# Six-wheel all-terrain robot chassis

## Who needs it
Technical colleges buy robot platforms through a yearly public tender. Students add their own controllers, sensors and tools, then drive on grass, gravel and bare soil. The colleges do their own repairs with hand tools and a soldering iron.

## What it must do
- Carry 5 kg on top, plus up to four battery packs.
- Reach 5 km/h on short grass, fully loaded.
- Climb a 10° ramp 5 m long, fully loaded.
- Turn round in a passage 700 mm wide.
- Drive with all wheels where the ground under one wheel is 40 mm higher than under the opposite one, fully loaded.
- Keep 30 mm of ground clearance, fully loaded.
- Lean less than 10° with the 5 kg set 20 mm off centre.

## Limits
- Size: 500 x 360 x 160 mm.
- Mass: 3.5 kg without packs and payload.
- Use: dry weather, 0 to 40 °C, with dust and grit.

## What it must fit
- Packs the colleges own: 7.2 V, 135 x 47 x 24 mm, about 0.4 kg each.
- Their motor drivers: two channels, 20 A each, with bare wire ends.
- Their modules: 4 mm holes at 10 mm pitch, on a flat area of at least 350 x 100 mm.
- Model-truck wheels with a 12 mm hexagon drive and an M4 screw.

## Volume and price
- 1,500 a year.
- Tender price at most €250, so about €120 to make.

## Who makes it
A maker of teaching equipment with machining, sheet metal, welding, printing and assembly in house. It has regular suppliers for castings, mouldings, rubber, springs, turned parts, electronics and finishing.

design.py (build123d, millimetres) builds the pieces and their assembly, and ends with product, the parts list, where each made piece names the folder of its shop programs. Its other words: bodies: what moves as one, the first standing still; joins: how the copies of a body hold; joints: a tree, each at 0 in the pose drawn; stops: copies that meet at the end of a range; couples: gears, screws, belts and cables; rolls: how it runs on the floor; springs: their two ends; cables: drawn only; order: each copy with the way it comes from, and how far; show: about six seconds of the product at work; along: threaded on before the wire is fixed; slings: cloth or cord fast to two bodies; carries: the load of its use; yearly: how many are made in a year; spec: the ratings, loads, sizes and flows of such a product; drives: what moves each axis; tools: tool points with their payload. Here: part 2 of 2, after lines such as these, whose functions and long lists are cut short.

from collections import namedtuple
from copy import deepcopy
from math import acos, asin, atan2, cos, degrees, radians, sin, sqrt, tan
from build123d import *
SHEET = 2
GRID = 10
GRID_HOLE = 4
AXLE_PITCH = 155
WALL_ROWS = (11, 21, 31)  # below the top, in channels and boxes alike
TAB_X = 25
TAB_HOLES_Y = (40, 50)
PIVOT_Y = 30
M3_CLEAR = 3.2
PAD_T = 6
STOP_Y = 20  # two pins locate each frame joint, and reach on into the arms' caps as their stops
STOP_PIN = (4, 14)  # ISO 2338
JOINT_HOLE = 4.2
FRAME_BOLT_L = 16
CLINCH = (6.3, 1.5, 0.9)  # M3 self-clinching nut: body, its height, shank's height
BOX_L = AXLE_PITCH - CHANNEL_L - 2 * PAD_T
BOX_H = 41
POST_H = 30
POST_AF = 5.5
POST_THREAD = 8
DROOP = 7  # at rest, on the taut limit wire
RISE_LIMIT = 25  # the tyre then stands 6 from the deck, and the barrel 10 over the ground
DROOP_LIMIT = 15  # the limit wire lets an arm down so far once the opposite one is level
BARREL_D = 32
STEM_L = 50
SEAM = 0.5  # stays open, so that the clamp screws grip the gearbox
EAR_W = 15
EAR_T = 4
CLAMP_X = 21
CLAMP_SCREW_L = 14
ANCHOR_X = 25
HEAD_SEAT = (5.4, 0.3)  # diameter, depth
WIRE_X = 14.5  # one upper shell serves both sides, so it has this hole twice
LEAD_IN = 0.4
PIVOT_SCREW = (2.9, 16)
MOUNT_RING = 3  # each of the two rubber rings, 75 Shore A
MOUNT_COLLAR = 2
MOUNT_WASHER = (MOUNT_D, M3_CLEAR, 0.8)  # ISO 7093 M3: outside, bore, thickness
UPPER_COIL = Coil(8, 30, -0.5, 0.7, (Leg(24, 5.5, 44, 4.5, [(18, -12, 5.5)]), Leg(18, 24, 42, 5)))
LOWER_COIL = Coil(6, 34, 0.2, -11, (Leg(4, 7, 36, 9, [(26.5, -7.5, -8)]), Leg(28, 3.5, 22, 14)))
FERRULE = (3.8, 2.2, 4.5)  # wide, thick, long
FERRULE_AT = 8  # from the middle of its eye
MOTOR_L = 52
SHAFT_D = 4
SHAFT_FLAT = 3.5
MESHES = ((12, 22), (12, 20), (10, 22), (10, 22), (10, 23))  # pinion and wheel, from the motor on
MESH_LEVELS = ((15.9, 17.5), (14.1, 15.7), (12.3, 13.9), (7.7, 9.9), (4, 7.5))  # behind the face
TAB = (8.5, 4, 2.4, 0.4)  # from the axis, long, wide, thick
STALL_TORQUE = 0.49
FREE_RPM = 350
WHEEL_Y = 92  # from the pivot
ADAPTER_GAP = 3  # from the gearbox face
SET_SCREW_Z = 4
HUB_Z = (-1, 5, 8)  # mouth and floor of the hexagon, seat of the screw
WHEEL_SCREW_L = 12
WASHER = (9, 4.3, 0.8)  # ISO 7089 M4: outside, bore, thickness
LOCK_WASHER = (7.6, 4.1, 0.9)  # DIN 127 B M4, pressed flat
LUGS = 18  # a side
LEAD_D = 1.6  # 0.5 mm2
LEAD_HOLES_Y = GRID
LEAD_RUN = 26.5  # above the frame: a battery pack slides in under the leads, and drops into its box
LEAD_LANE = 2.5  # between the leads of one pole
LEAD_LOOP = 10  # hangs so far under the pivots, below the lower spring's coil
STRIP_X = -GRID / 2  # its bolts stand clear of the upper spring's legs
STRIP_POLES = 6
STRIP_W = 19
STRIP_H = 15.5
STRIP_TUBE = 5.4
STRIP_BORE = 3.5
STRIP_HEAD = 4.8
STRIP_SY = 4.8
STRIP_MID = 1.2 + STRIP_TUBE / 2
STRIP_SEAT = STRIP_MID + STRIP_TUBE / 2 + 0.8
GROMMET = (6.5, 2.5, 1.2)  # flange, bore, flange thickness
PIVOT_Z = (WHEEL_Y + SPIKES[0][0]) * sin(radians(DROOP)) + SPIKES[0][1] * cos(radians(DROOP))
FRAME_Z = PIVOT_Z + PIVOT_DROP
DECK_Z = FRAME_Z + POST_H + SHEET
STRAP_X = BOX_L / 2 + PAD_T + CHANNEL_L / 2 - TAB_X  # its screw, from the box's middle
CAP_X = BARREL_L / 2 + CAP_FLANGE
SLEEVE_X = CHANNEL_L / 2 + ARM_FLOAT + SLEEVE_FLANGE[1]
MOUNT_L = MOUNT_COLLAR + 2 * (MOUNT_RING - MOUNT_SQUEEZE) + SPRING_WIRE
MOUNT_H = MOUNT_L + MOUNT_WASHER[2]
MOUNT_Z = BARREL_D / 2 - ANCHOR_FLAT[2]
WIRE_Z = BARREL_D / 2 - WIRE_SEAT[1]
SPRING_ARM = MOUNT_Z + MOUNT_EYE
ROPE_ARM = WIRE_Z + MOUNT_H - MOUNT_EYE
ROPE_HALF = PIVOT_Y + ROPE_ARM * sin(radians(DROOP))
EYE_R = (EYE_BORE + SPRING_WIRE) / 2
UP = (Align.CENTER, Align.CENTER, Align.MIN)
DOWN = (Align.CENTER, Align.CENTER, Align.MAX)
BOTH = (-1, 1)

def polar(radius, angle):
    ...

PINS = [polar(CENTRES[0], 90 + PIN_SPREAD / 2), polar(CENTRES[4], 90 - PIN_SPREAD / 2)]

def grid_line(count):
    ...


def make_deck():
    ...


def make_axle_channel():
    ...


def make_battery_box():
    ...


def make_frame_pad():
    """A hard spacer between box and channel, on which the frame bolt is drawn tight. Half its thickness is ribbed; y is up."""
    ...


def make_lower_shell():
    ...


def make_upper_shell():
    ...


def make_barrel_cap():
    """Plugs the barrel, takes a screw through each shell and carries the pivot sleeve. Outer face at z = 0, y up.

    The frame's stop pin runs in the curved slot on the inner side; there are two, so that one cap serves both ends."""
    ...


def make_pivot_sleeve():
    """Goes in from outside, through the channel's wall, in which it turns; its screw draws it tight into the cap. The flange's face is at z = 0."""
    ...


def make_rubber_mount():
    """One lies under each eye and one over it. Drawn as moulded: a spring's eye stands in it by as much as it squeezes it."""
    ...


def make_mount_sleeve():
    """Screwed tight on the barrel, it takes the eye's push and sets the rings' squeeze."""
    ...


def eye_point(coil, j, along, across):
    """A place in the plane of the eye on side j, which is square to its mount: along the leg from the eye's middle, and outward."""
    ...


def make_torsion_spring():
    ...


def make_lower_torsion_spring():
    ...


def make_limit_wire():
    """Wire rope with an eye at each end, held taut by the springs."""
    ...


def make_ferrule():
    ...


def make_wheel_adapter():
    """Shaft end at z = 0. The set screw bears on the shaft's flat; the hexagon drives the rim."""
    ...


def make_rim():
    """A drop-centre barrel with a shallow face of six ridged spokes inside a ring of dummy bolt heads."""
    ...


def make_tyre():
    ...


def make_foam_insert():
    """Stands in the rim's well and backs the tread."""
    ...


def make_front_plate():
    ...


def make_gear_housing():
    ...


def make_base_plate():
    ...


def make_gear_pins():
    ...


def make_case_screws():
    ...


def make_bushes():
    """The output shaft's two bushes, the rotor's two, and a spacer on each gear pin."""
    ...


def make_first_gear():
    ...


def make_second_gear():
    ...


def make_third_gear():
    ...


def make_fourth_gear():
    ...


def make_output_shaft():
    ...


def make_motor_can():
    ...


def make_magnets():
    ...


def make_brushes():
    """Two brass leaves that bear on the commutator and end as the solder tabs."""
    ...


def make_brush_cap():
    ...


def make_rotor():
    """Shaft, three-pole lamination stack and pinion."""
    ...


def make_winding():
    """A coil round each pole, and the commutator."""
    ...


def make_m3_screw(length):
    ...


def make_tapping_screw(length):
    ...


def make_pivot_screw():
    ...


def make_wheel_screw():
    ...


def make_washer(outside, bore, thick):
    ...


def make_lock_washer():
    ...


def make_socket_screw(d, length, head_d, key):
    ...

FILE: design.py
def make_lock_nut(d, flats):
    with BuildPart() as nut:
        with BuildSketch():
            RegularPolygon(flats / 2, 6, major_radius=False)
        extrude(amount=0.8 * d)
        with Locations((0, 0, 0.8 * d)):
            Cone(0.47 * flats, 0.4 * flats, 0.2 * d + 1, align=UP)
        Cylinder(d / 2, d + 1, align=UP, mode=Mode.SUBTRACT)
    return nut.part


def make_clinch_nut():
    with BuildPart() as nut:
        Cylinder(CLINCH[0] / 2, CLINCH[1], align=UP)
        Cylinder(JOINT_HOLE / 2, CLINCH[2], align=DOWN)
        Cylinder(3 / 2, 2 * CLINCH[1], mode=Mode.SUBTRACT)
    return nut.part


def make_stop_pin():
    with BuildPart() as pin:
        Cylinder(STOP_PIN[0] / 2, STOP_PIN[1], align=UP)
        chamfer(pin.edges().filter_by(GeomType.CIRCLE), LEAD_IN)
    return pin.part


def make_post():
    with BuildPart() as post:
        with BuildSketch():
            RegularPolygon(POST_AF / 2, 6, major_radius=False, rotation=30)
        extrude(amount=POST_H)
        with Locations((0, 0, 0), (0, 0, POST_H - POST_THREAD)):
            Cylinder(3 / 2, POST_THREAD, align=UP, mode=Mode.SUBTRACT)
    return post.part


def make_grommet():
    flange, bore, thick = GROMMET
    with BuildPart() as grommet:
        with Locations((0, 0, thick / 2), (0, 0, -SHEET - thick / 2)):
            Cylinder(flange / 2, thick)
        fillet(grommet.edges().filter_by(GeomType.CIRCLE), 0.4 * thick)
        Cylinder(GRID_HOLE / 2, SHEET, align=DOWN)
        Cylinder(bore / 2, 4 * SHEET, mode=Mode.SUBTRACT)
    return grommet.part


def make_terminal_housing():
    with BuildPart() as housing:
        Box(STRIP_POLES * GRID - 3, M3_CLEAR + 2.4, 2.5, align=UP)
        with GridLocations(GRID, 1, STRIP_POLES, 1):
            Box(GRID - 1, STRIP_W, STRIP_SEAT, align=UP)
        with GridLocations(GRID, 2 * STRIP_SY, STRIP_POLES, 2):
            Cylinder(STRIP_HEAD / 2 + 1.05, STRIP_H, align=UP)
            with Locations((0, 0, STRIP_MID)):
                Cylinder(2, STRIP_H, align=UP, mode=Mode.SUBTRACT)
            with Locations((0, 0, STRIP_MID + STRIP_TUBE / 2)):
                Cylinder(STRIP_HEAD / 2 + 0.25, STRIP_H, align=UP, mode=Mode.SUBTRACT)
        with GridLocations(GRID, 1, STRIP_POLES - 1, 1):
            Cylinder(M3_CLEAR / 2, STRIP_H, align=UP, mode=Mode.SUBTRACT)
        with Locations([(x, 0, STRIP_MID) for x in grid_line(STRIP_POLES)]):
            Cylinder(STRIP_TUBE / 2 + 0.03, STRIP_W + 1, rotation=(90, 0, 0), mode=Mode.SUBTRACT)
    return housing.part


def make_terminal_tubes():
    with BuildPart() as tubes:
        with Locations([(x, 0, STRIP_MID) for x in grid_line(STRIP_POLES)]):
            Cylinder(STRIP_TUBE / 2, STRIP_W - 4, rotation=(90, 0, 0))
            Cylinder(STRIP_BORE / 2, STRIP_W, rotation=(90, 0, 0), mode=Mode.SUBTRACT)
            with GridLocations(1, 2 * STRIP_SY, 1, 2):
                Cylinder(3 / 2 + 0.03, STRIP_H, align=UP, mode=Mode.SUBTRACT)
    return tubes.part


def make_terminal_screws():
    tip, top = STRIP_MID + STRIP_BORE / 2, STRIP_H - 1.5
    with BuildPart() as screws:
        with Locations((0, 0, top)):
            with GridLocations(GRID, 2 * STRIP_SY, STRIP_POLES, 2):
                Cylinder(3 / 2, top - tip, align=DOWN)
                Cylinder(STRIP_HEAD / 2, 2.1, align=DOWN)
                Box(STRIP_HEAD + 1, 0.8, 1.8, mode=Mode.SUBTRACT)
    return screws.part


# ---------------------------------------------------------------- places

FLIP = Rot(0, 180, 0)
TO_Y = Rot(-90, 0, 0)  # lays z along +y


def to_x(i):
    return Rot(0, 90 * i, 0)


AXLE_X = [-AXLE_PITCH, 0, AXLE_PITCH]
CORNERS = [(a, j) for a in range(3) for j in BOTH]
CORNER_NAMES = [f"{axle} {side}" for axle in ("front", "middle", "rear") for side in ("left", "right")]
ARMS = [Pos(AXLE_X[a], j * PIVOT_Y, PIVOT_Z) * Rot(0, 0, 90 - 90 * j) * Rot(-DROOP, 0, 0) for a, j in CORNERS]
MOTORS = [arm * Pos(0, STEM_L, 0) * TO_Y for arm in ARMS]
WHEELS = [arm * Pos(0, WHEEL_Y, 0) * TO_Y for arm in ARMS]
# On both sides the chevrons point forward on top, and a spike of the outer half points down.
TYRES = [wheel * Rot(0, 0, 90) * (Rot(180, 0, 0) * Rot(0, 0, 180 / LUGS) if j < 0 else Rot()) for wheel, (_, j) in zip(WHEELS, CORNERS)]
BOX_X = [-AXLE_PITCH / 2, AXLE_PITCH / 2]
PADS = [(x + i * (BOX_L + PAD_T) / 2, i) for x in BOX_X for i in BOTH]  # place, and the way from box to channel
# Each frame bolt has its head toward the chassis' nearer end, from where a long key reaches it through the holes in line with it.
FRAME_BOLTS = [Pos(x, 0, PIVOT_Z) * to_x(1 if x > 0 else -1) for x, _ in PADS]
STRAP_SCREWS = [Pos(x + i * STRAP_X, 0, FRAME_Z) for x in BOX_X for i in BOTH]
POSTS = [(i * (AXLE_PITCH + TAB_X), j * TAB_HOLES_Y[1]) for i in BOTH for j in BOTH]
STRIP = Pos(STRIP_X, 0, FRAME_Z) * Rot(0, 0, 90)
STRIP_BOLTS = [Pos(STRIP_X, j * (STRIP_POLES / 2 - 1) * GRID, FRAME_Z) for j in BOTH]
ROPE_SIDE = [-1, 1, 1]  # the side of each axle where its limit wire lies
ROPES = [Pos(x + i * WIRE_X, 0, PIVOT_Z + ROPE_ARM * cos(radians(DROOP))) * Rot(0, 90 - 90 * i, 0) for x, i in zip(AXLE_X, ROPE_SIDE)]
LOWER_SPRINGS, UPPER_SPRINGS = ([Pos(x + level * i * ANCHOR_X, 0, PIVOT_Z + SPRING_ARM * cos(radians(DROOP))) * Rot(0, 0, 90 - 90 * level * i) for x, i in zip(AXLE_X, ROPE_SIDE)] for level in BOTH)
# Three mounts an arm: for the lower spring, for the upper spring, and on its head for the limit wire, which so passes under the spring's legs.
ANCHORS = [arm * Pos(j * ROPE_SIDE[a] * x, 0, z) for arm, (a, j) in zip(ARMS, CORNERS) for x, z in ((-ANCHOR_X, MOUNT_Z), (ANCHOR_X, MOUNT_Z), (WIRE_X, WIRE_Z))]
MOUNTS = [place * Pos(0, 0, MOUNT_H) * FLIP if k % 3 == 2 else place for k, place in enumerate(ANCHORS)]
# The leads rise beside the channel's walls, out of the springs' way.
GROMMETS = [Pos(AXLE_X[a] + i * TAB_X, j * LEAD_HOLES_Y, FRAME_Z) for a, j in CORNERS for i in BOTH]


def gear_places():
    """Rotor, four compound gears and output shaft in the gearmotor, each turned so that its teeth mesh."""
    centres, angles = [(0, 0), *PINS, *PINS, (0, 0)], [0]
    for stage in range(4, -1, -1):
        (pinion, wheel), (px, py), (wx, wy) = MESHES[stage], centres[stage], centres[stage + 1]
        way = degrees(atan2(py - wy, px - wx))
        angles.insert(0, way + 180 + 180 / pinion - (angles[0] - way) * wheel / pinion)
    return [Pos(*centre) * Rot(0, 0, angle) for centre, angle in zip(centres, angles)]


GEARS = gear_places()

if __name__ == "__main__":
    channel, box, pad, post = make_axle_channel(), make_battery_box(), make_frame_pad(), make_post()
    lower, upper, cap, sleeve = make_lower_shell(), make_upper_shell(), make_barrel_cap(), make_pivot_sleeve()
    mount, mount_sleeve, mount_washer = make_rubber_mount(), make_mount_sleeve(), make_washer(*MOUNT_WASHER)
    upper_spring, lower_spring, rope, ferrule = make_torsion_spring(), make_lower_torsion_spring(), make_limit_wire(), make_ferrule()
    adapter, rim, tyre, foam = make_wheel_adapter(), make_rim(), make_tyre(), make_foam_insert()
    front_plate, gear_housing, base_plate, pins, case_screws, bushes = make_front_plate(), make_gear_housing(), make_base_plate(), make_gear_pins(), make_case_screws(), make_bushes()
    can, magnets, brush_cap, brushes, rotor, winding = make_motor_can(), make_magnets(), make_brush_cap(), make_brushes(), make_rotor(), make_winding()
    gear_1, gear_2, gear_3, gear_4, shaft = make_first_gear(), make_second_gear(), make_third_gear(), make_fourth_gear(), make_output_shaft()
    m3x4, m3x6, m3x8, m3x16, nut, grommet = make_m3_screw(4), make_m3_screw(6), make_m3_screw(8), make_m3_screw(16), make_lock_nut(3, 5.5), make_grommet()
    frame_bolt, frame_nut, clinch_nut, stop_pin = make_socket_screw(4, FRAME_BOLT_L, 7, 3), make_lock_nut(4, 7), make_clinch_nut(), make_stop_pin()
    cap_screw, mount_screw, pivot_screw = make_tapping_screw(9.5), make_tapping_screw(20), make_pivot_screw()
    clamp_screw, wheel_screw = make_socket_screw(3, CLAMP_SCREW_L, 5.5, 2.5), make_wheel_screw()
    washer, lock_washer = make_washer(*WASHER), make_lock_washer()
    bolt_reach, ear_y, ear_z = PAD_T / 2 + SHEET, STEM_L - EAR_W / 2, SEAM / 2 + EAR_T

    assembly = Compound(children=[
        *[Pos(x, 0, FRAME_Z) * channel for x in AXLE_X],  # Axle channel
        *[Pos(x, 0, FRAME_Z - BOX_H) * box for x in BOX_X],  # Battery box
        *[Pos(x, 0, FRAME_Z - WALL_ROWS[1]) * to_x(i) * Rot(0, 0, 90 * i) * pad for x, i in PADS],  # Frame pad
        *[Pos(x - i * bolt_reach, j * STOP_Y, PIVOT_Z) * to_x(i) * stop_pin for x, i in PADS for j in BOTH],  # Stop pin
        *[place * Pos(0, 0, bolt_reach) * frame_bolt for place in FRAME_BOLTS],  # Frame bolt
        *[place * Pos(0, 0, -bolt_reach) * FLIP * frame_nut for place in FRAME_BOLTS],  # Frame nut
        *[place * Pos(0, 0, SHEET) * m3x6 for place in STRAP_SCREWS],  # Strap screw
        *[place * Pos(0, 0, -SHEET) * FLIP * clinch_nut for place in STRAP_SCREWS],  # Clinch nut
        *[Pos(x, y, FRAME_Z) * post for x, y in POSTS],  # Post
        *[Pos(x, y, FRAME_Z - SHEET) * FLIP * m3x8 for x, y in POSTS],  # Post screw
        Pos(0, 0, DECK_Z) * make_deck(),  # Deck-1
        *[Pos(x, y, DECK_Z) * m3x8 for x, y in POSTS],  # Deck screw
        STRIP * make_terminal_housing(),  # Terminal housing-1
        STRIP * make_terminal_tubes(),  # Terminal tubes-1
        STRIP * make_terminal_screws(),  # Terminal screws-1
        *[place * Pos(0, 0, STRIP_SEAT) * m3x16 for place in STRIP_BOLTS],  # Terminal bolt
        *[place * Pos(0, 0, -SHEET) * FLIP * nut for place in STRIP_BOLTS],  # Terminal nut
        *[place * grommet for place in GROMMETS],  # Grommet
        *[arm * Pos(i * SLEEVE_X, 0, 0) * to_x(-i) * sleeve for arm in ARMS for i in BOTH],  # Pivot sleeve
        *[arm * Pos(i * SLEEVE_X, 0, 0) * to_x(i) * pivot_screw for arm in ARMS for i in BOTH],  # Pivot screw
        *[arm * FLIP * lower for arm in ARMS],  # Lower shell
        *[arm * upper for arm in ARMS],  # Upper shell
        *[arm * Pos(i * CAP_X, 0, 0) * to_x(-i) * Rot(0, 0, -90 * i) * cap for arm in ARMS for i in BOTH],  # Barrel cap
        *[arm * Pos(i * CLAMP_X, ear_y, ear_z) * clamp_screw for arm in ARMS for i in BOTH],  # Clamp screw
        *[arm * Pos(i * CLAMP_X, ear_y, -ear_z) * FLIP * nut for arm in ARMS for i in BOTH],  # Clamp nut
        *[arm * Pos(i * ANCHOR_X, 0, HEAD_SEAT[1] - BARREL_D / 2) * FLIP * cap_screw for arm in ARMS for i in BOTH],  # Cap screw
        *[place * mount_sleeve for place in MOUNTS],  # Mount sleeve
        *[place * Pos(0, 0, z) * mount for place in MOUNTS for z in (MOUNT_COLLAR, MOUNT_L - MOUNT_RING)],  # Rubber mount
        *[place * Pos(0, 0, MOUNT_L) * mount_washer for place in MOUNTS],  # Mount washer
        *[place * Pos(0, 0, MOUNT_H) * mount_screw for place in ANCHORS],  # Mount screw
        *[place * upper_spring for place in UPPER_SPRINGS],  # Torsion spring
        *[place * lower_spring for place in LOWER_SPRINGS],  # Lower torsion spring
        *[place * rope for place in ROPES],  # Limit wire
        *[place * Pos(0, j * (ROPE_HALF - FERRULE_AT - FERRULE[2] / 2), 0) * ferrule for place in ROPES for j in BOTH],  # Ferrule
        *[motor * front_plate for motor in MOTORS],  # Gearbox front plate
        *[motor * gear_housing for motor in MOTORS],  # Gear housing
        *[motor * base_plate for motor in MOTORS],  # Gearbox base plate
        *[motor * pins for motor in MOTORS],  # Gear pins
        *[motor * case_screws for motor in MOTORS],  # Gearbox screws
        *[motor * bushes for motor in MOTORS],  # Gearmotor bushes
        *[motor * can for motor in MOTORS],  # Motor can
        *[motor * magnets for motor in MOTORS],  # Motor magnets
        *[motor * brush_cap for motor in MOTORS],  # Brush cap
        *[motor * brushes for motor in MOTORS],  # Brushes
        *[motor * GEARS[0] * rotor for motor in MOTORS],  # Rotor
        *[motor * GEARS[0] * winding for motor in MOTORS],  # Rotor winding
        *[motor * GEARS[1] * gear_1 for motor in MOTORS],  # First gear
        *[motor * GEARS[2] * gear_2 for motor in MOTORS],  # Second gear
        *[motor * GEARS[3] * gear_3 for motor in MOTORS],  # Third gear
        *[motor * GEARS[4] * gear_4 for motor in MOTORS],  # Fourth gear
        *[motor * shaft for motor in MOTORS],  # Output shaft
        *[motor * Pos(0, 0, ADAPTER_GAP) * adapter for motor in MOTORS],  # Wheel adapter
        *[motor * Pos(SHAFT_FLAT - SHAFT_D / 2 + 4, 0, ADAPTER_GAP + SET_SCREW_Z) * to_x(1) * m3x4 for motor in MOTORS],  # Set screw
        *[wheel * rim for wheel in WHEELS],  # Rim
        *[place * tyre for place in TYRES],  # Tyre
        *[wheel * foam for wheel in WHEELS],  # Foam insert
        *[wheel * Pos(0, 0, HUB_Z[2]) * washer for wheel in WHEELS],  # Wheel washer
        *[wheel * Pos(0, 0, HUB_Z[2] + WASHER[2]) * lock_washer for wheel in WHEELS],  # Lock washer
        *[wheel * Pos(0, 0, HUB_Z[2] + WASHER[2] + LOCK_WASHER[2]) * wheel_screw for wheel in WHEELS],  # Wheel screw
    ])


# ---------------------------------------------------------------- product


def point(place, *local):
    return [round(v, 3) for v in (place * Pos(*local)).position]


def way(place, *local):
    return [round(v, 5) for v in ((place * Pos(*local)).position - place.position).normalized()]


def copies(name, k, each=1):
    """The k-th lot of `each` copies of a piece, counted from 0."""
    return [f"{name}-{k * each + n + 1}" for n in range(each)]


def one(name, k):
    return f"{name}-{k + 1}"


def made(folder, material, finish, **more):
    return {"folder": folder, "material": material, "finish": finish, **more}


def stainless(size, grade=304):
    return {"bought": size, "material": f"stainless steel {grade}", "finish": "stainless steel"}


def thread(d, pitch, start, end):
    return {"male": False, "d": d, "pitch": pitch, "from": list(start), "to": list(end)}


def terminal_threads(male, top):
    return [{**thread(3, 0.5, (x, j * STRIP_SY, STRIP_MID + STRIP_BORE / 2), (x, j * STRIP_SY, top)), "male": male} for x in grid_line(STRIP_POLES) for j in BOTH]


GEARMOTOR = "gearmotor 25 x 52 mm, 6 V brushed DC (7.2 V at most, 6.6 A stalled), 34:1 spur gearbox, 4 mm D shaft"
GEARMOTOR_CASE = {  # material, finish, grams
    "Gearbox front plate": ("zinc", "zinc steel", 7.5), "Gear housing": ("zinc", "zinc steel", 8), "Gearbox base plate": ("zinc", "zinc steel", 7),
    "Gear pins": ("steel", "steel", 0.9), "Gearbox screws": ("steel", "zinc steel", 2.3), "Gearmotor bushes": ("brass", "brass", 2.6), "Motor can": ("steel", "zinc steel", 16),
    "Motor magnets": ("ferrite", "#303030 paint", 11), "Brush cap": ("PA6", "black plastic", 1.4), "Brushes": ("brass", "brass", 0.5)}
GEARMOTOR_TRAIN = {
    "Rotor": ("steel", "steel", 11), "Rotor winding": ("copper", "copper", 6.5), "First gear": ("steel", "steel", 0.9), "Second gear": ("steel", "steel", 0.7),
    "Third gear": ("steel", "steel", 1), "Fourth gear": ("steel", "steel", 1.2), "Output shaft": ("steel", "steel", 3.4)}
TRAIN = ["Rotor", "First gear", "Second gear", "Third gear", "Fourth gear", "Output shaft"]
TERMINAL_STRIP = "terminal strip, 6 poles, 4 mm2, 450 V, 32 A"
ALUMINIUM = "aluminium 5052-H32"

pieces = {
    "Deck": made("deck", ALUMINIUM, "aluminium"),
    "Axle channel": made("axle_channel", ALUMINIUM, "aluminium"),
    "Battery box": made("battery_box", ALUMINIUM, "aluminium"),
    "Frame pad": made("frame_pad", "PA6", "black plastic"),
    "Upper shell": made("upper_shell", "PA6-GF30", "black plastic"),
    "Lower shell": made("lower_shell", "PA6-GF30", "black plastic"),
    "Barrel cap": made("barrel_cap", "ABS", "black plastic"),
    "Pivot sleeve": made("pivot_sleeve", "brass C360", "nickel"),
    "Rubber mount": made("rubber_mount", "rubber NR", "black rubber"),
    "Mount sleeve": made("mount_sleeve", "cold-heading steel C10C", "blackened steel"),
    "Torsion spring": made("torsion_spring", "spring steel", "nickel", flexible=True),
    "Lower torsion spring": made("lower_torsion_spring", "spring steel", "nickel", flexible=True),
    "Wheel adapter": made("wheel_adapter", "brass C360", "nickel"),
    "Rim": made("rim", "ABS", "chrome"),
    "Tyre": made("tyre", "rubber NR", "black rubber"),
    "Foam insert": made("foam_insert", "foam", "dark grey foam"),
    **{name: {"bought": GEARMOTOR, "material": material, "finish": finish, "grams": grams} for name, (material, finish, grams) in {**GEARMOTOR_CASE, **GEARMOTOR_TRAIN}.items()},
    "Limit wire": {"bought": "stainless steel cord 1 mm, 7 x 7 strands, 110 long", "material": "stainless steel cord", "finish": "stainless steel", "grams": 0.45, "flexible": True},
    "Ferrule": {"bought": "aluminium crimp ferrule for 1 mm wire rope", "material": "aluminium", "finish": "aluminium", "grams": 0.07},
    "Post": {"bought": "hexagon standoff M3 x 30, female-female, 5.5 across flats, brass", "material": "brass", "finish": "nickel", "grams": 5.8,
             "threads": [thread(3, 0.5, (0, 0, 0), (0, 0, POST_THREAD)), thread(3, 0.5, (0, 0, POST_H), (0, 0, POST_H - POST_THREAD))]},
    "Grommet": {"bought": "rubber grommet for a 4 mm hole, 4 x 2.5, 2 mm panel", "material": "rubber", "finish": "black rubber", "grams": 0.1},
    "Terminal housing": {"bought": TERMINAL_STRIP, "material": "pa6", "finish": "white plastic", "grams": 9.1},
    "Terminal tubes": {"bought": TERMINAL_STRIP, "material": "brass", "finish": "brass", "grams": 10.2, "threads": terminal_threads(False, STRIP_MID + 2.4)},
    "Terminal screws": {"bought": TERMINAL_STRIP, "material": "zinc steel", "finish": "zinc steel", "grams": 3.9, "threads": terminal_threads(True, STRIP_H - 3.6)},
    "Terminal bolt": stainless("ISO7045 M3x16"),
    "Frame bolt": stainless(f"ISO4762 M4x{FRAME_BOLT_L}"),
    "Frame nut": stainless("ISO10511 M4"),
    "Stop pin": {"bought": f"ISO2338 {STOP_PIN[0]}x{STOP_PIN[1]}", "finish": "blackened steel"},
    "Clinch nut": {"bought": "CLINCH M3"},
    # Post, deck, strap and set screws go in with thread glue, which is no piece
    **{name: stainless("ISO7045 M3x8") for name in ("Post screw", "Deck screw")},
    "Strap screw": stainless("ISO7045 M3x6"),
    **{name: stainless("ISO10511 M3") for name in ("Terminal nut", "Clamp nut")},
    "Pivot screw": stainless(f"TAPPING {PIVOT_SCREW[0]}x{PIVOT_SCREW[1]}", 420),
    "Clamp screw": stainless(f"ISO4762 M3x{CLAMP_SCREW_L}"),
    "Cap screw": stainless("TAPPING 2.6x9.5", 420),
    "Mount screw": stainless("TAPPING 2.6x20", 420),
    "Mount washer": {"bought": "large washer M3, ISO 7093, 3.2 x 9 x 0.8, black zinc", "material": "zinc steel", "finish": "blackened steel", "grams": 0.35},
    "Set screw": stainless("ISO7045 M3x4"),
    "Wheel screw": stainless(f"ISO7045 M4x{WHEEL_SCREW_L}"),
    "Wheel washer": stainless("ISO7089 M4"),
    "Lock washer": {"bought": "spring lock washer M4, DIN 127 B, 4.1 x 7.6 x 0.9", "material": "zinc steel", "finish": "zinc steel", "grams": 0.19},
}

bodies, joints, couples, drives, stops, joins, steps = {"frame": []}, [], [], [], [], [], []
ZENITH, NADIR = [0, 0, 1], [0, 0, -1]

for k, ((a, j), corner, arm, motor) in enumerate(zip(CORNERS, CORNER_NAMES, ARMS, MOTORS)):
    swing, wheel = f"{corner} arm", f"{corner} wheel"
    up, down, out = way(arm, 0, 0, 1), way(arm, 0, 0, -1), way(arm, 0, 1, 0)
    bodies[swing] = [*[one(name, k) for name in ("Upper shell", "Lower shell", "Ferrule", *GEARMOTOR_CASE)], *copies("Rubber mount", k, 6),
                     *[copy for name in ("Mount sleeve", "Mount washer", "Mount screw") for copy in copies(name, k, 3)],
                     *[copy for name in ("Barrel cap", "Pivot sleeve", "Pivot screw", "Clamp screw", "Clamp nut", "Cap screw") for copy in copies(name, k, 2)]]
    bodies[wheel] = [one(name, k) for name in ("Output shaft", "Wheel adapter", "Set screw", "Rim", "Tyre", "Foam insert", "Wheel washer", "Lock washer", "Wheel screw")]
    joints.append({"name": swing, "type": "hinge", "on": "frame", "moves": swing, "at": point(arm, 0, 0, 0), "axis": [j, 0, 0], "range": [DROOP - DROOP_LIMIT, DROOP + RISE_LIMIT],
                   "after": {f"{CORNER_NAMES[k - j]} arm": DROOP + RISE_LIMIT}, "lifted": True})
    joints.append({"name": wheel, "type": "hinge", "on": swing, "moves": wheel, "at": point(motor, 0, 0, 0), "axis": way(arm, 0, -j, 0)})
    pad_no = (0, 1, 3)[a]  # a pad beside this axle
    stops += [{"joint": swing, "at": DROOP + angle, "between": [one("Barrel cap", 2 * k + (j * PADS[pad_no][1] < 0)), one("Stop pin", 2 * pad_no + (j > 0))]} for angle in (-DROOP_LIMIT, RISE_LIMIT)]
    driver = wheel
    for stage in range(4, -1, -1):
        gear = f"{corner} {TRAIN[stage].lower()}"
        bodies[gear] = [one(TRAIN[stage], k)] + [one("Rotor winding", k)] * (stage == 0)
        joints.append({"name": gear, "type": "hinge", "on": swing, "moves": gear, "at": point(motor * GEARS[stage], 0, 0, -MESH_LEVELS[stage][0]), "axis": way(arm, 0, -j, 0)})
        couples.append({"follows": gear, "drive": driver, "ratio": -MESHES[stage][1] / MESHES[stage][0], "between": [one(TRAIN[stage], k), one(TRAIN[stage + 1], k)], "unit": True})
        driver = gear
    drives.append({"joint": wheel, "by": [one("Motor can", k), one("Rotor", k)], "rated": round(STALL_TORQUE / 4, 2), "peak": STALL_TORQUE, "speed": 6 * FREE_RPM, "brake": False})
    joins += [[one("Upper shell", k), one("Gear housing", k), "clamp"], [one("Tyre", k), one("Rim", k), "glue"]]
    steps.append({"group": swing, "steps": [
        {"put": [one("Lower shell", k)]},
        {"put": [one(name, k) for name in (*GEARMOTOR_CASE, *GEARMOTOR_TRAIN)], "from": up, "travel": 30},  # with its leads soldered on, and laid in their grip
        {"put": copies("Barrel cap", k, 2), "from": up, "travel": 30},
        {"put": [one("Upper shell", k)], "from": up, "travel": 30},
        {"put": copies("Clamp screw", k, 2), "from": up, "travel": 20},
        {"put": copies("Clamp nut", k, 2), "from": down, "travel": 20},
        {"put": copies("Cap screw", k, 2), "from": down, "travel": 15},
        {"put": [one("Wheel adapter", k)], "from": out, "travel": 15},
        {"put": [one("Set screw", k)], "from": way(motor, 1, 0, 0), "travel": 10}]})


def mount_layers(m):
    """The sleeve, the two rings and the washer of a mount, in their order from the collar on."""
    return [one("Mount sleeve", m), *copies("Rubber mount", m, 2), one("Mount washer", m)]


def mount_step(copy, m, side):
    return {"put": [copy], "from": way(MOUNTS[m], 0, 0, side), "travel": 12}


def screw_step(m):
    return {"put": [one("Mount screw", m)], "from": way(ANCHORS[m], 0, 0, 1), "travel": 22}


springs, slings = [], []
for a, axle in enumerate(("front axle", "middle axle", "rear axle")):
    pair = (2 * a, 2 * a + 1)
    arm_names = [f"{CORNER_NAMES[k]} arm" for k in pair]
    rope, lower_copy, upper_copy = (one(name, a) for name in ("Limit wire", "Lower torsion spring", "Torsion spring"))
    bodies[arm_names[0]] += [rope, lower_copy, upper_copy]  # they belong to both arms
    slings.append([rope, *arm_names])
    joins += [[rope, one("Ferrule", k), "crimp"] for k in pair]
    wire_steps, spring_steps = [], []
    for m in (3 * k + 2 for k in pair):
        first, *rest = mount_layers(m)
        steps.append({"group": f"wire mount {m + 1}", "steps": [{"put": [first]}, *[mount_step(copy, m, 1) for copy in rest]]})
        wire_steps += [mount_step(f"@wire mount {m + 1}", m, -1), screw_step(m)]
    wire_steps += [{"put": [rope], "in_place": "threaded"}, {"put": copies("Ferrule", a, 2), "in_place": "threaded"}]
    for level, (spring_copy, place, coil) in enumerate(((lower_copy, LOWER_SPRINGS[a], LOWER_COIL), (upper_copy, UPPER_SPRINGS[a], UPPER_COIL))):
        eyes = [point(place, *eye_point(coil, j * BOTH[level] * ROPE_SIDE[a], 0, -EYE_R)) for j in BOTH]
        springs.append({"copy": spring_copy, "from": [arm_names[0], eyes[0]], "to": [arm_names[1], eyes[1]]})
        mounts, group = [3 * k + level for k in pair], f"{axle} {('lower', 'upper')[level]} spring"
        steps.append({"group": group, "steps": [{"put": [spring_copy]}, *[mount_step(mount_layers(m)[layer], m, side) for m in mounts for layer, side in ((1, -1), (0, -1), (2, 1), (3, 1))]]})
        spring_steps.append([{"put": ["@" + group], "from": ZENITH, "travel": 25}, *[screw_step(m) for m in mounts]])
    clinch_nuts = [one("Clinch nut", n) for n in ((0,), (1, 2), (3,))[a]]
    joins += [[copy, one("Axle channel", a), "press"] for copy in clinch_nuts]
    if a == 1:
        fittings = [{"put": ["Terminal housing-1", "Terminal tubes-1", "Terminal screws-1"], "from": ZENITH, "travel": 20},
                    {"put": copies("Terminal bolt", 0, 2), "from": ZENITH, "travel": 25}, {"put": copies("Terminal nut", 0, 2), "from": NADIR, "travel": 45}]
    else:
        fittings = [{"put": copies("Post", a // 2, 2), "from": ZENITH, "travel": 10}, {"put": copies("Post screw", a // 2, 2), "from": NADIR, "travel": 45}]
    steps.append({"group": f"{axle} channel", "steps": [
        {"put": [one("Axle channel", a)]}, {"put": clinch_nuts, "from": NADIR, "travel": 45}, {"put": copies("Grommet", a, 4), "from": ZENITH, "travel": 6}, *fittings]})
    steps.append({"group": axle, "steps": [
        {"put": ["@" + arm_names[0]]},
        {"put": ["@" + arm_names[1]], "from": [0, 1, 0], "travel": 20},
        *spring_steps[0], *wire_steps, *spring_steps[1],  # the limit wire lies between the two springs
        {"put": [f"@{axle} channel"], "from": ZENITH, "travel": 60},
        *[{"put": [copy], "from": way(ARMS[k], i, 0, 0), "travel": 18} for name in ("Pivot sleeve", "Pivot screw") for k in pair for copy, i in zip(copies(name, k, 2), BOTH)]]})

# The frame grows from the middle outward, so that the holes in line with each bolt are still free for the key.
steps.append({"put": ["@middle axle"]})
for n, part in ((1, "Battery box-1"), (2, "Battery box-2"), (0, "@front axle"), (3, "@rear axle")):
    outward, head_side = way(FRAME_BOLTS[n], 0, 0, 1), 1 if n in (1, 2) else -1  # a box is open above, a channel below
    joins += [[copy, one("Frame pad", n), "press"] for copy in copies("Stop pin", n, 2)]
    steps += [{"group": f"pad {n + 1}", "steps": [{"put": [one("Frame pad", n)]}, {"put": copies("Stop pin", n, 2), "from": outward, "travel": 15}]},
              {"put": [f"@pad {n + 1}"], "from": outward, "travel": 30}, {"put": [part], "from": outward, "travel": 30},
              {"put": [one("Frame bolt", n)], "path": [[18 * outward[0], 0, 0], [0, 0, head_side * BOX_H]]},
              {"put": [one("Frame nut", n)], "path": [[-7 * outward[0], 0, 0], [0, 0, -head_side * BOX_H]]},
              {"put": [one("Strap screw", n)], "from": ZENITH, "travel": 10}]
steps += [{"put": ["Deck-1"], "from": ZENITH, "travel": 40}, {"put": copies("Deck screw", 0, 4), "from": ZENITH, "travel": 12}]
for k, (corner, arm) in enumerate(zip(CORNER_NAMES, ARMS)):
    out = way(arm, 0, 1, 0)
    steps += [{"group": f"{corner} tyre", "steps": [{"put": [one("Foam insert", k)]}, {"put": [one("Tyre", k)], "from": out, "travel": 65}]},
              {"group": f"{corner} wheel", "steps": [{"put": [one("Rim", k)]}, {"put": [f"@{corner} tyre"], "from": out, "travel": 65}]},
              {"group": f"{corner} screw", "steps": [{"put": [one("Wheel screw", k)]}, *[{"put": [one(name, k)], "from": way(arm, 0, -1, 0), "travel": 14} for name in ("Lock washer", "Wheel washer")]]},
              {"put": [f"@{corner} wheel"], "from": out, "travel": 45}, {"put": [f"@{corner} screw"], "from": out, "travel": 35}]


def motor_lead(k, n):
    """The red (n = 0) or black lead of a motor: from its tab, through the barrel's grip, in a loop up through the web, to its pole.

    Red is on the front tab of every motor: the plus tab on one side, the minus tab on the other. So all six wheels drive the same way."""
    (a, j), arm, body, side = CORNERS[k], ARMS[k], f"{CORNER_NAMES[k]} arm", BOTH[n]
    x, y, pole, height, bend = AXLE_X[a] + side * TAB_X, j * LEAD_HOLES_Y, j * (1.5 - n) * GRID, FRAME_Z + STRIP_MID, 4.2 * LEAD_D
    tab, lane, run, mouth = side * j, pole + j * (0, 1, -1)[a] * LEAD_LANE, FRAME_Z + LEAD_RUN, STRIP_X + STRIP_W / 2
    beside, above = polar(LEAD_D / sqrt(3), (90, -30, 210)[a])  # three leads share the rear port
    through = [[body, point(arm, tab * (TAB[0] - 1), STEM_L - MOTOR_L - TAB[1], 0), way(arm, -tab, -0.4, 0)],
               [body, point(arm, tab * 0.9, -BARREL_D / 2 + 1, 0), way(arm, 0, -1, 0)],
               ["frame", [x - side * (bend + 0.5), y / 2, PIVOT_Z - LEAD_LOOP], [side, 0, 0]],
               ["frame", [x, y, FRAME_Z - 10], ZENITH], ["frame", [x, y, FRAME_Z + 3], ZENITH]]
    if a != 1:  # high over the battery box
        toward = 1 - a
        through += [["frame", [x + toward * 1.8 * bend, (y + lane) / 2, run], [toward, 0, 0]], ["frame", [-toward * (AXLE_PITCH / 2 - BOX_L / 3), lane, run], [toward, 0, 0]]]
    if a == 0 or (a, n) == (1, 0):  # over the strip and back
        top = run if a == 0 else FRAME_Z + STRIP_H + 3 * LEAD_D
        loop = (top - height) / 2
        through += [["frame", [STRIP_X - GRID, lane, top], [1, 0, 0]], ["frame", [mouth + 3, lane, top], [1, 0, 0]], ["frame", [mouth + 3 + loop, lane, top - loop], NADIR]]
    elif a == 1:
        through += [["frame", [x - bend, (y + lane) / 2, FRAME_Z + 3 + bend], [-1, 0, 0]]]
    through += [["frame", [reach, pole + j * beside, height + above], [-1, 0, 0]] for reach in (mouth + 2, STRIP_X + STRIP_SY - 2)]
    return {"d": LEAD_D, "finish": ("red plastic", "black plastic")[n], "through": through}


def arms_at(*angles):
    return {f"{corner} arm": angle for corner, angle in zip(CORNER_NAMES, angles)}


product = {
    "name": "Six-wheel all-terrain robot chassis",
    "yearly": 1500,
    "pieces": pieces,
    "bodies": bodies,
    "joins": joins,
    "joints": joints,
    "stops": stops,
    "couples": couples,
    "drives": drives,
    "springs": springs,
    "slings": slings,
    "rolls": {"along": [-1, 0, 0], "wheels": [[f"{corner} wheel", one("Tyre", k)] for k, corner in enumerate(CORNER_NAMES)]},
    # Supply: the buyer's 7.2 V sub-C packs, fuse, cut-off and two-channel driver (20 A a channel) connect at the terminal strip (32 A a pole).
    # Left rail, 7.2 V, 1.3 A free and 19.8 A stalled: poles 2 (red) and 3 (black), to the three left motors in parallel.
    # Right rail, the same: poles 5 (red) and 4 (black), to the three right motors. Poles 1 and 6 are free for the battery leads.
    # The motors' leads take the rear ports, and leave all front ports to the driver.
    # Each motor has its own pair of 0.5 mm2 leads for 6.6 A. The chassis has no brake, encoder, sensor, fan or stop button.
    "cables": [motor_lead(k, n) for k in range(len(CORNERS)) for n in (0, 1)],
    "order": steps,
    "tools": [{"on": "Deck-1", "at": [0, 0, round(DECK_Z, 2)], "payload_kg": 5}],
    "carries": [{"on": ["Deck-1"], "newtons": 49}],
    "show": [
        {"move": {"roll": 150}, "seconds": 1},
        {"move": {"roll": 280, **arms_at(28, 0, 0, 0, 0, 0)}, "seconds": 1},
        {"move": {"roll": 410, **arms_at(0, 28, 28, 0, 0, 0)}, "seconds": 1},
        {"move": {"roll": 540, **arms_at(0, 0, 0, 28, 28, 0)}, "seconds": 1},
        {"move": {"roll": 670, **arms_at(0, 0, 0, 0, 0, 28)}, "seconds": 1},
        {"move": {"roll": 800, **arms_at(0, 0, 0, 0, 0, 0)}, "seconds": 1},
    ],
    "spec": {"size": [430, 310, 135], "grams": 2700, "volts": 7.2},
}
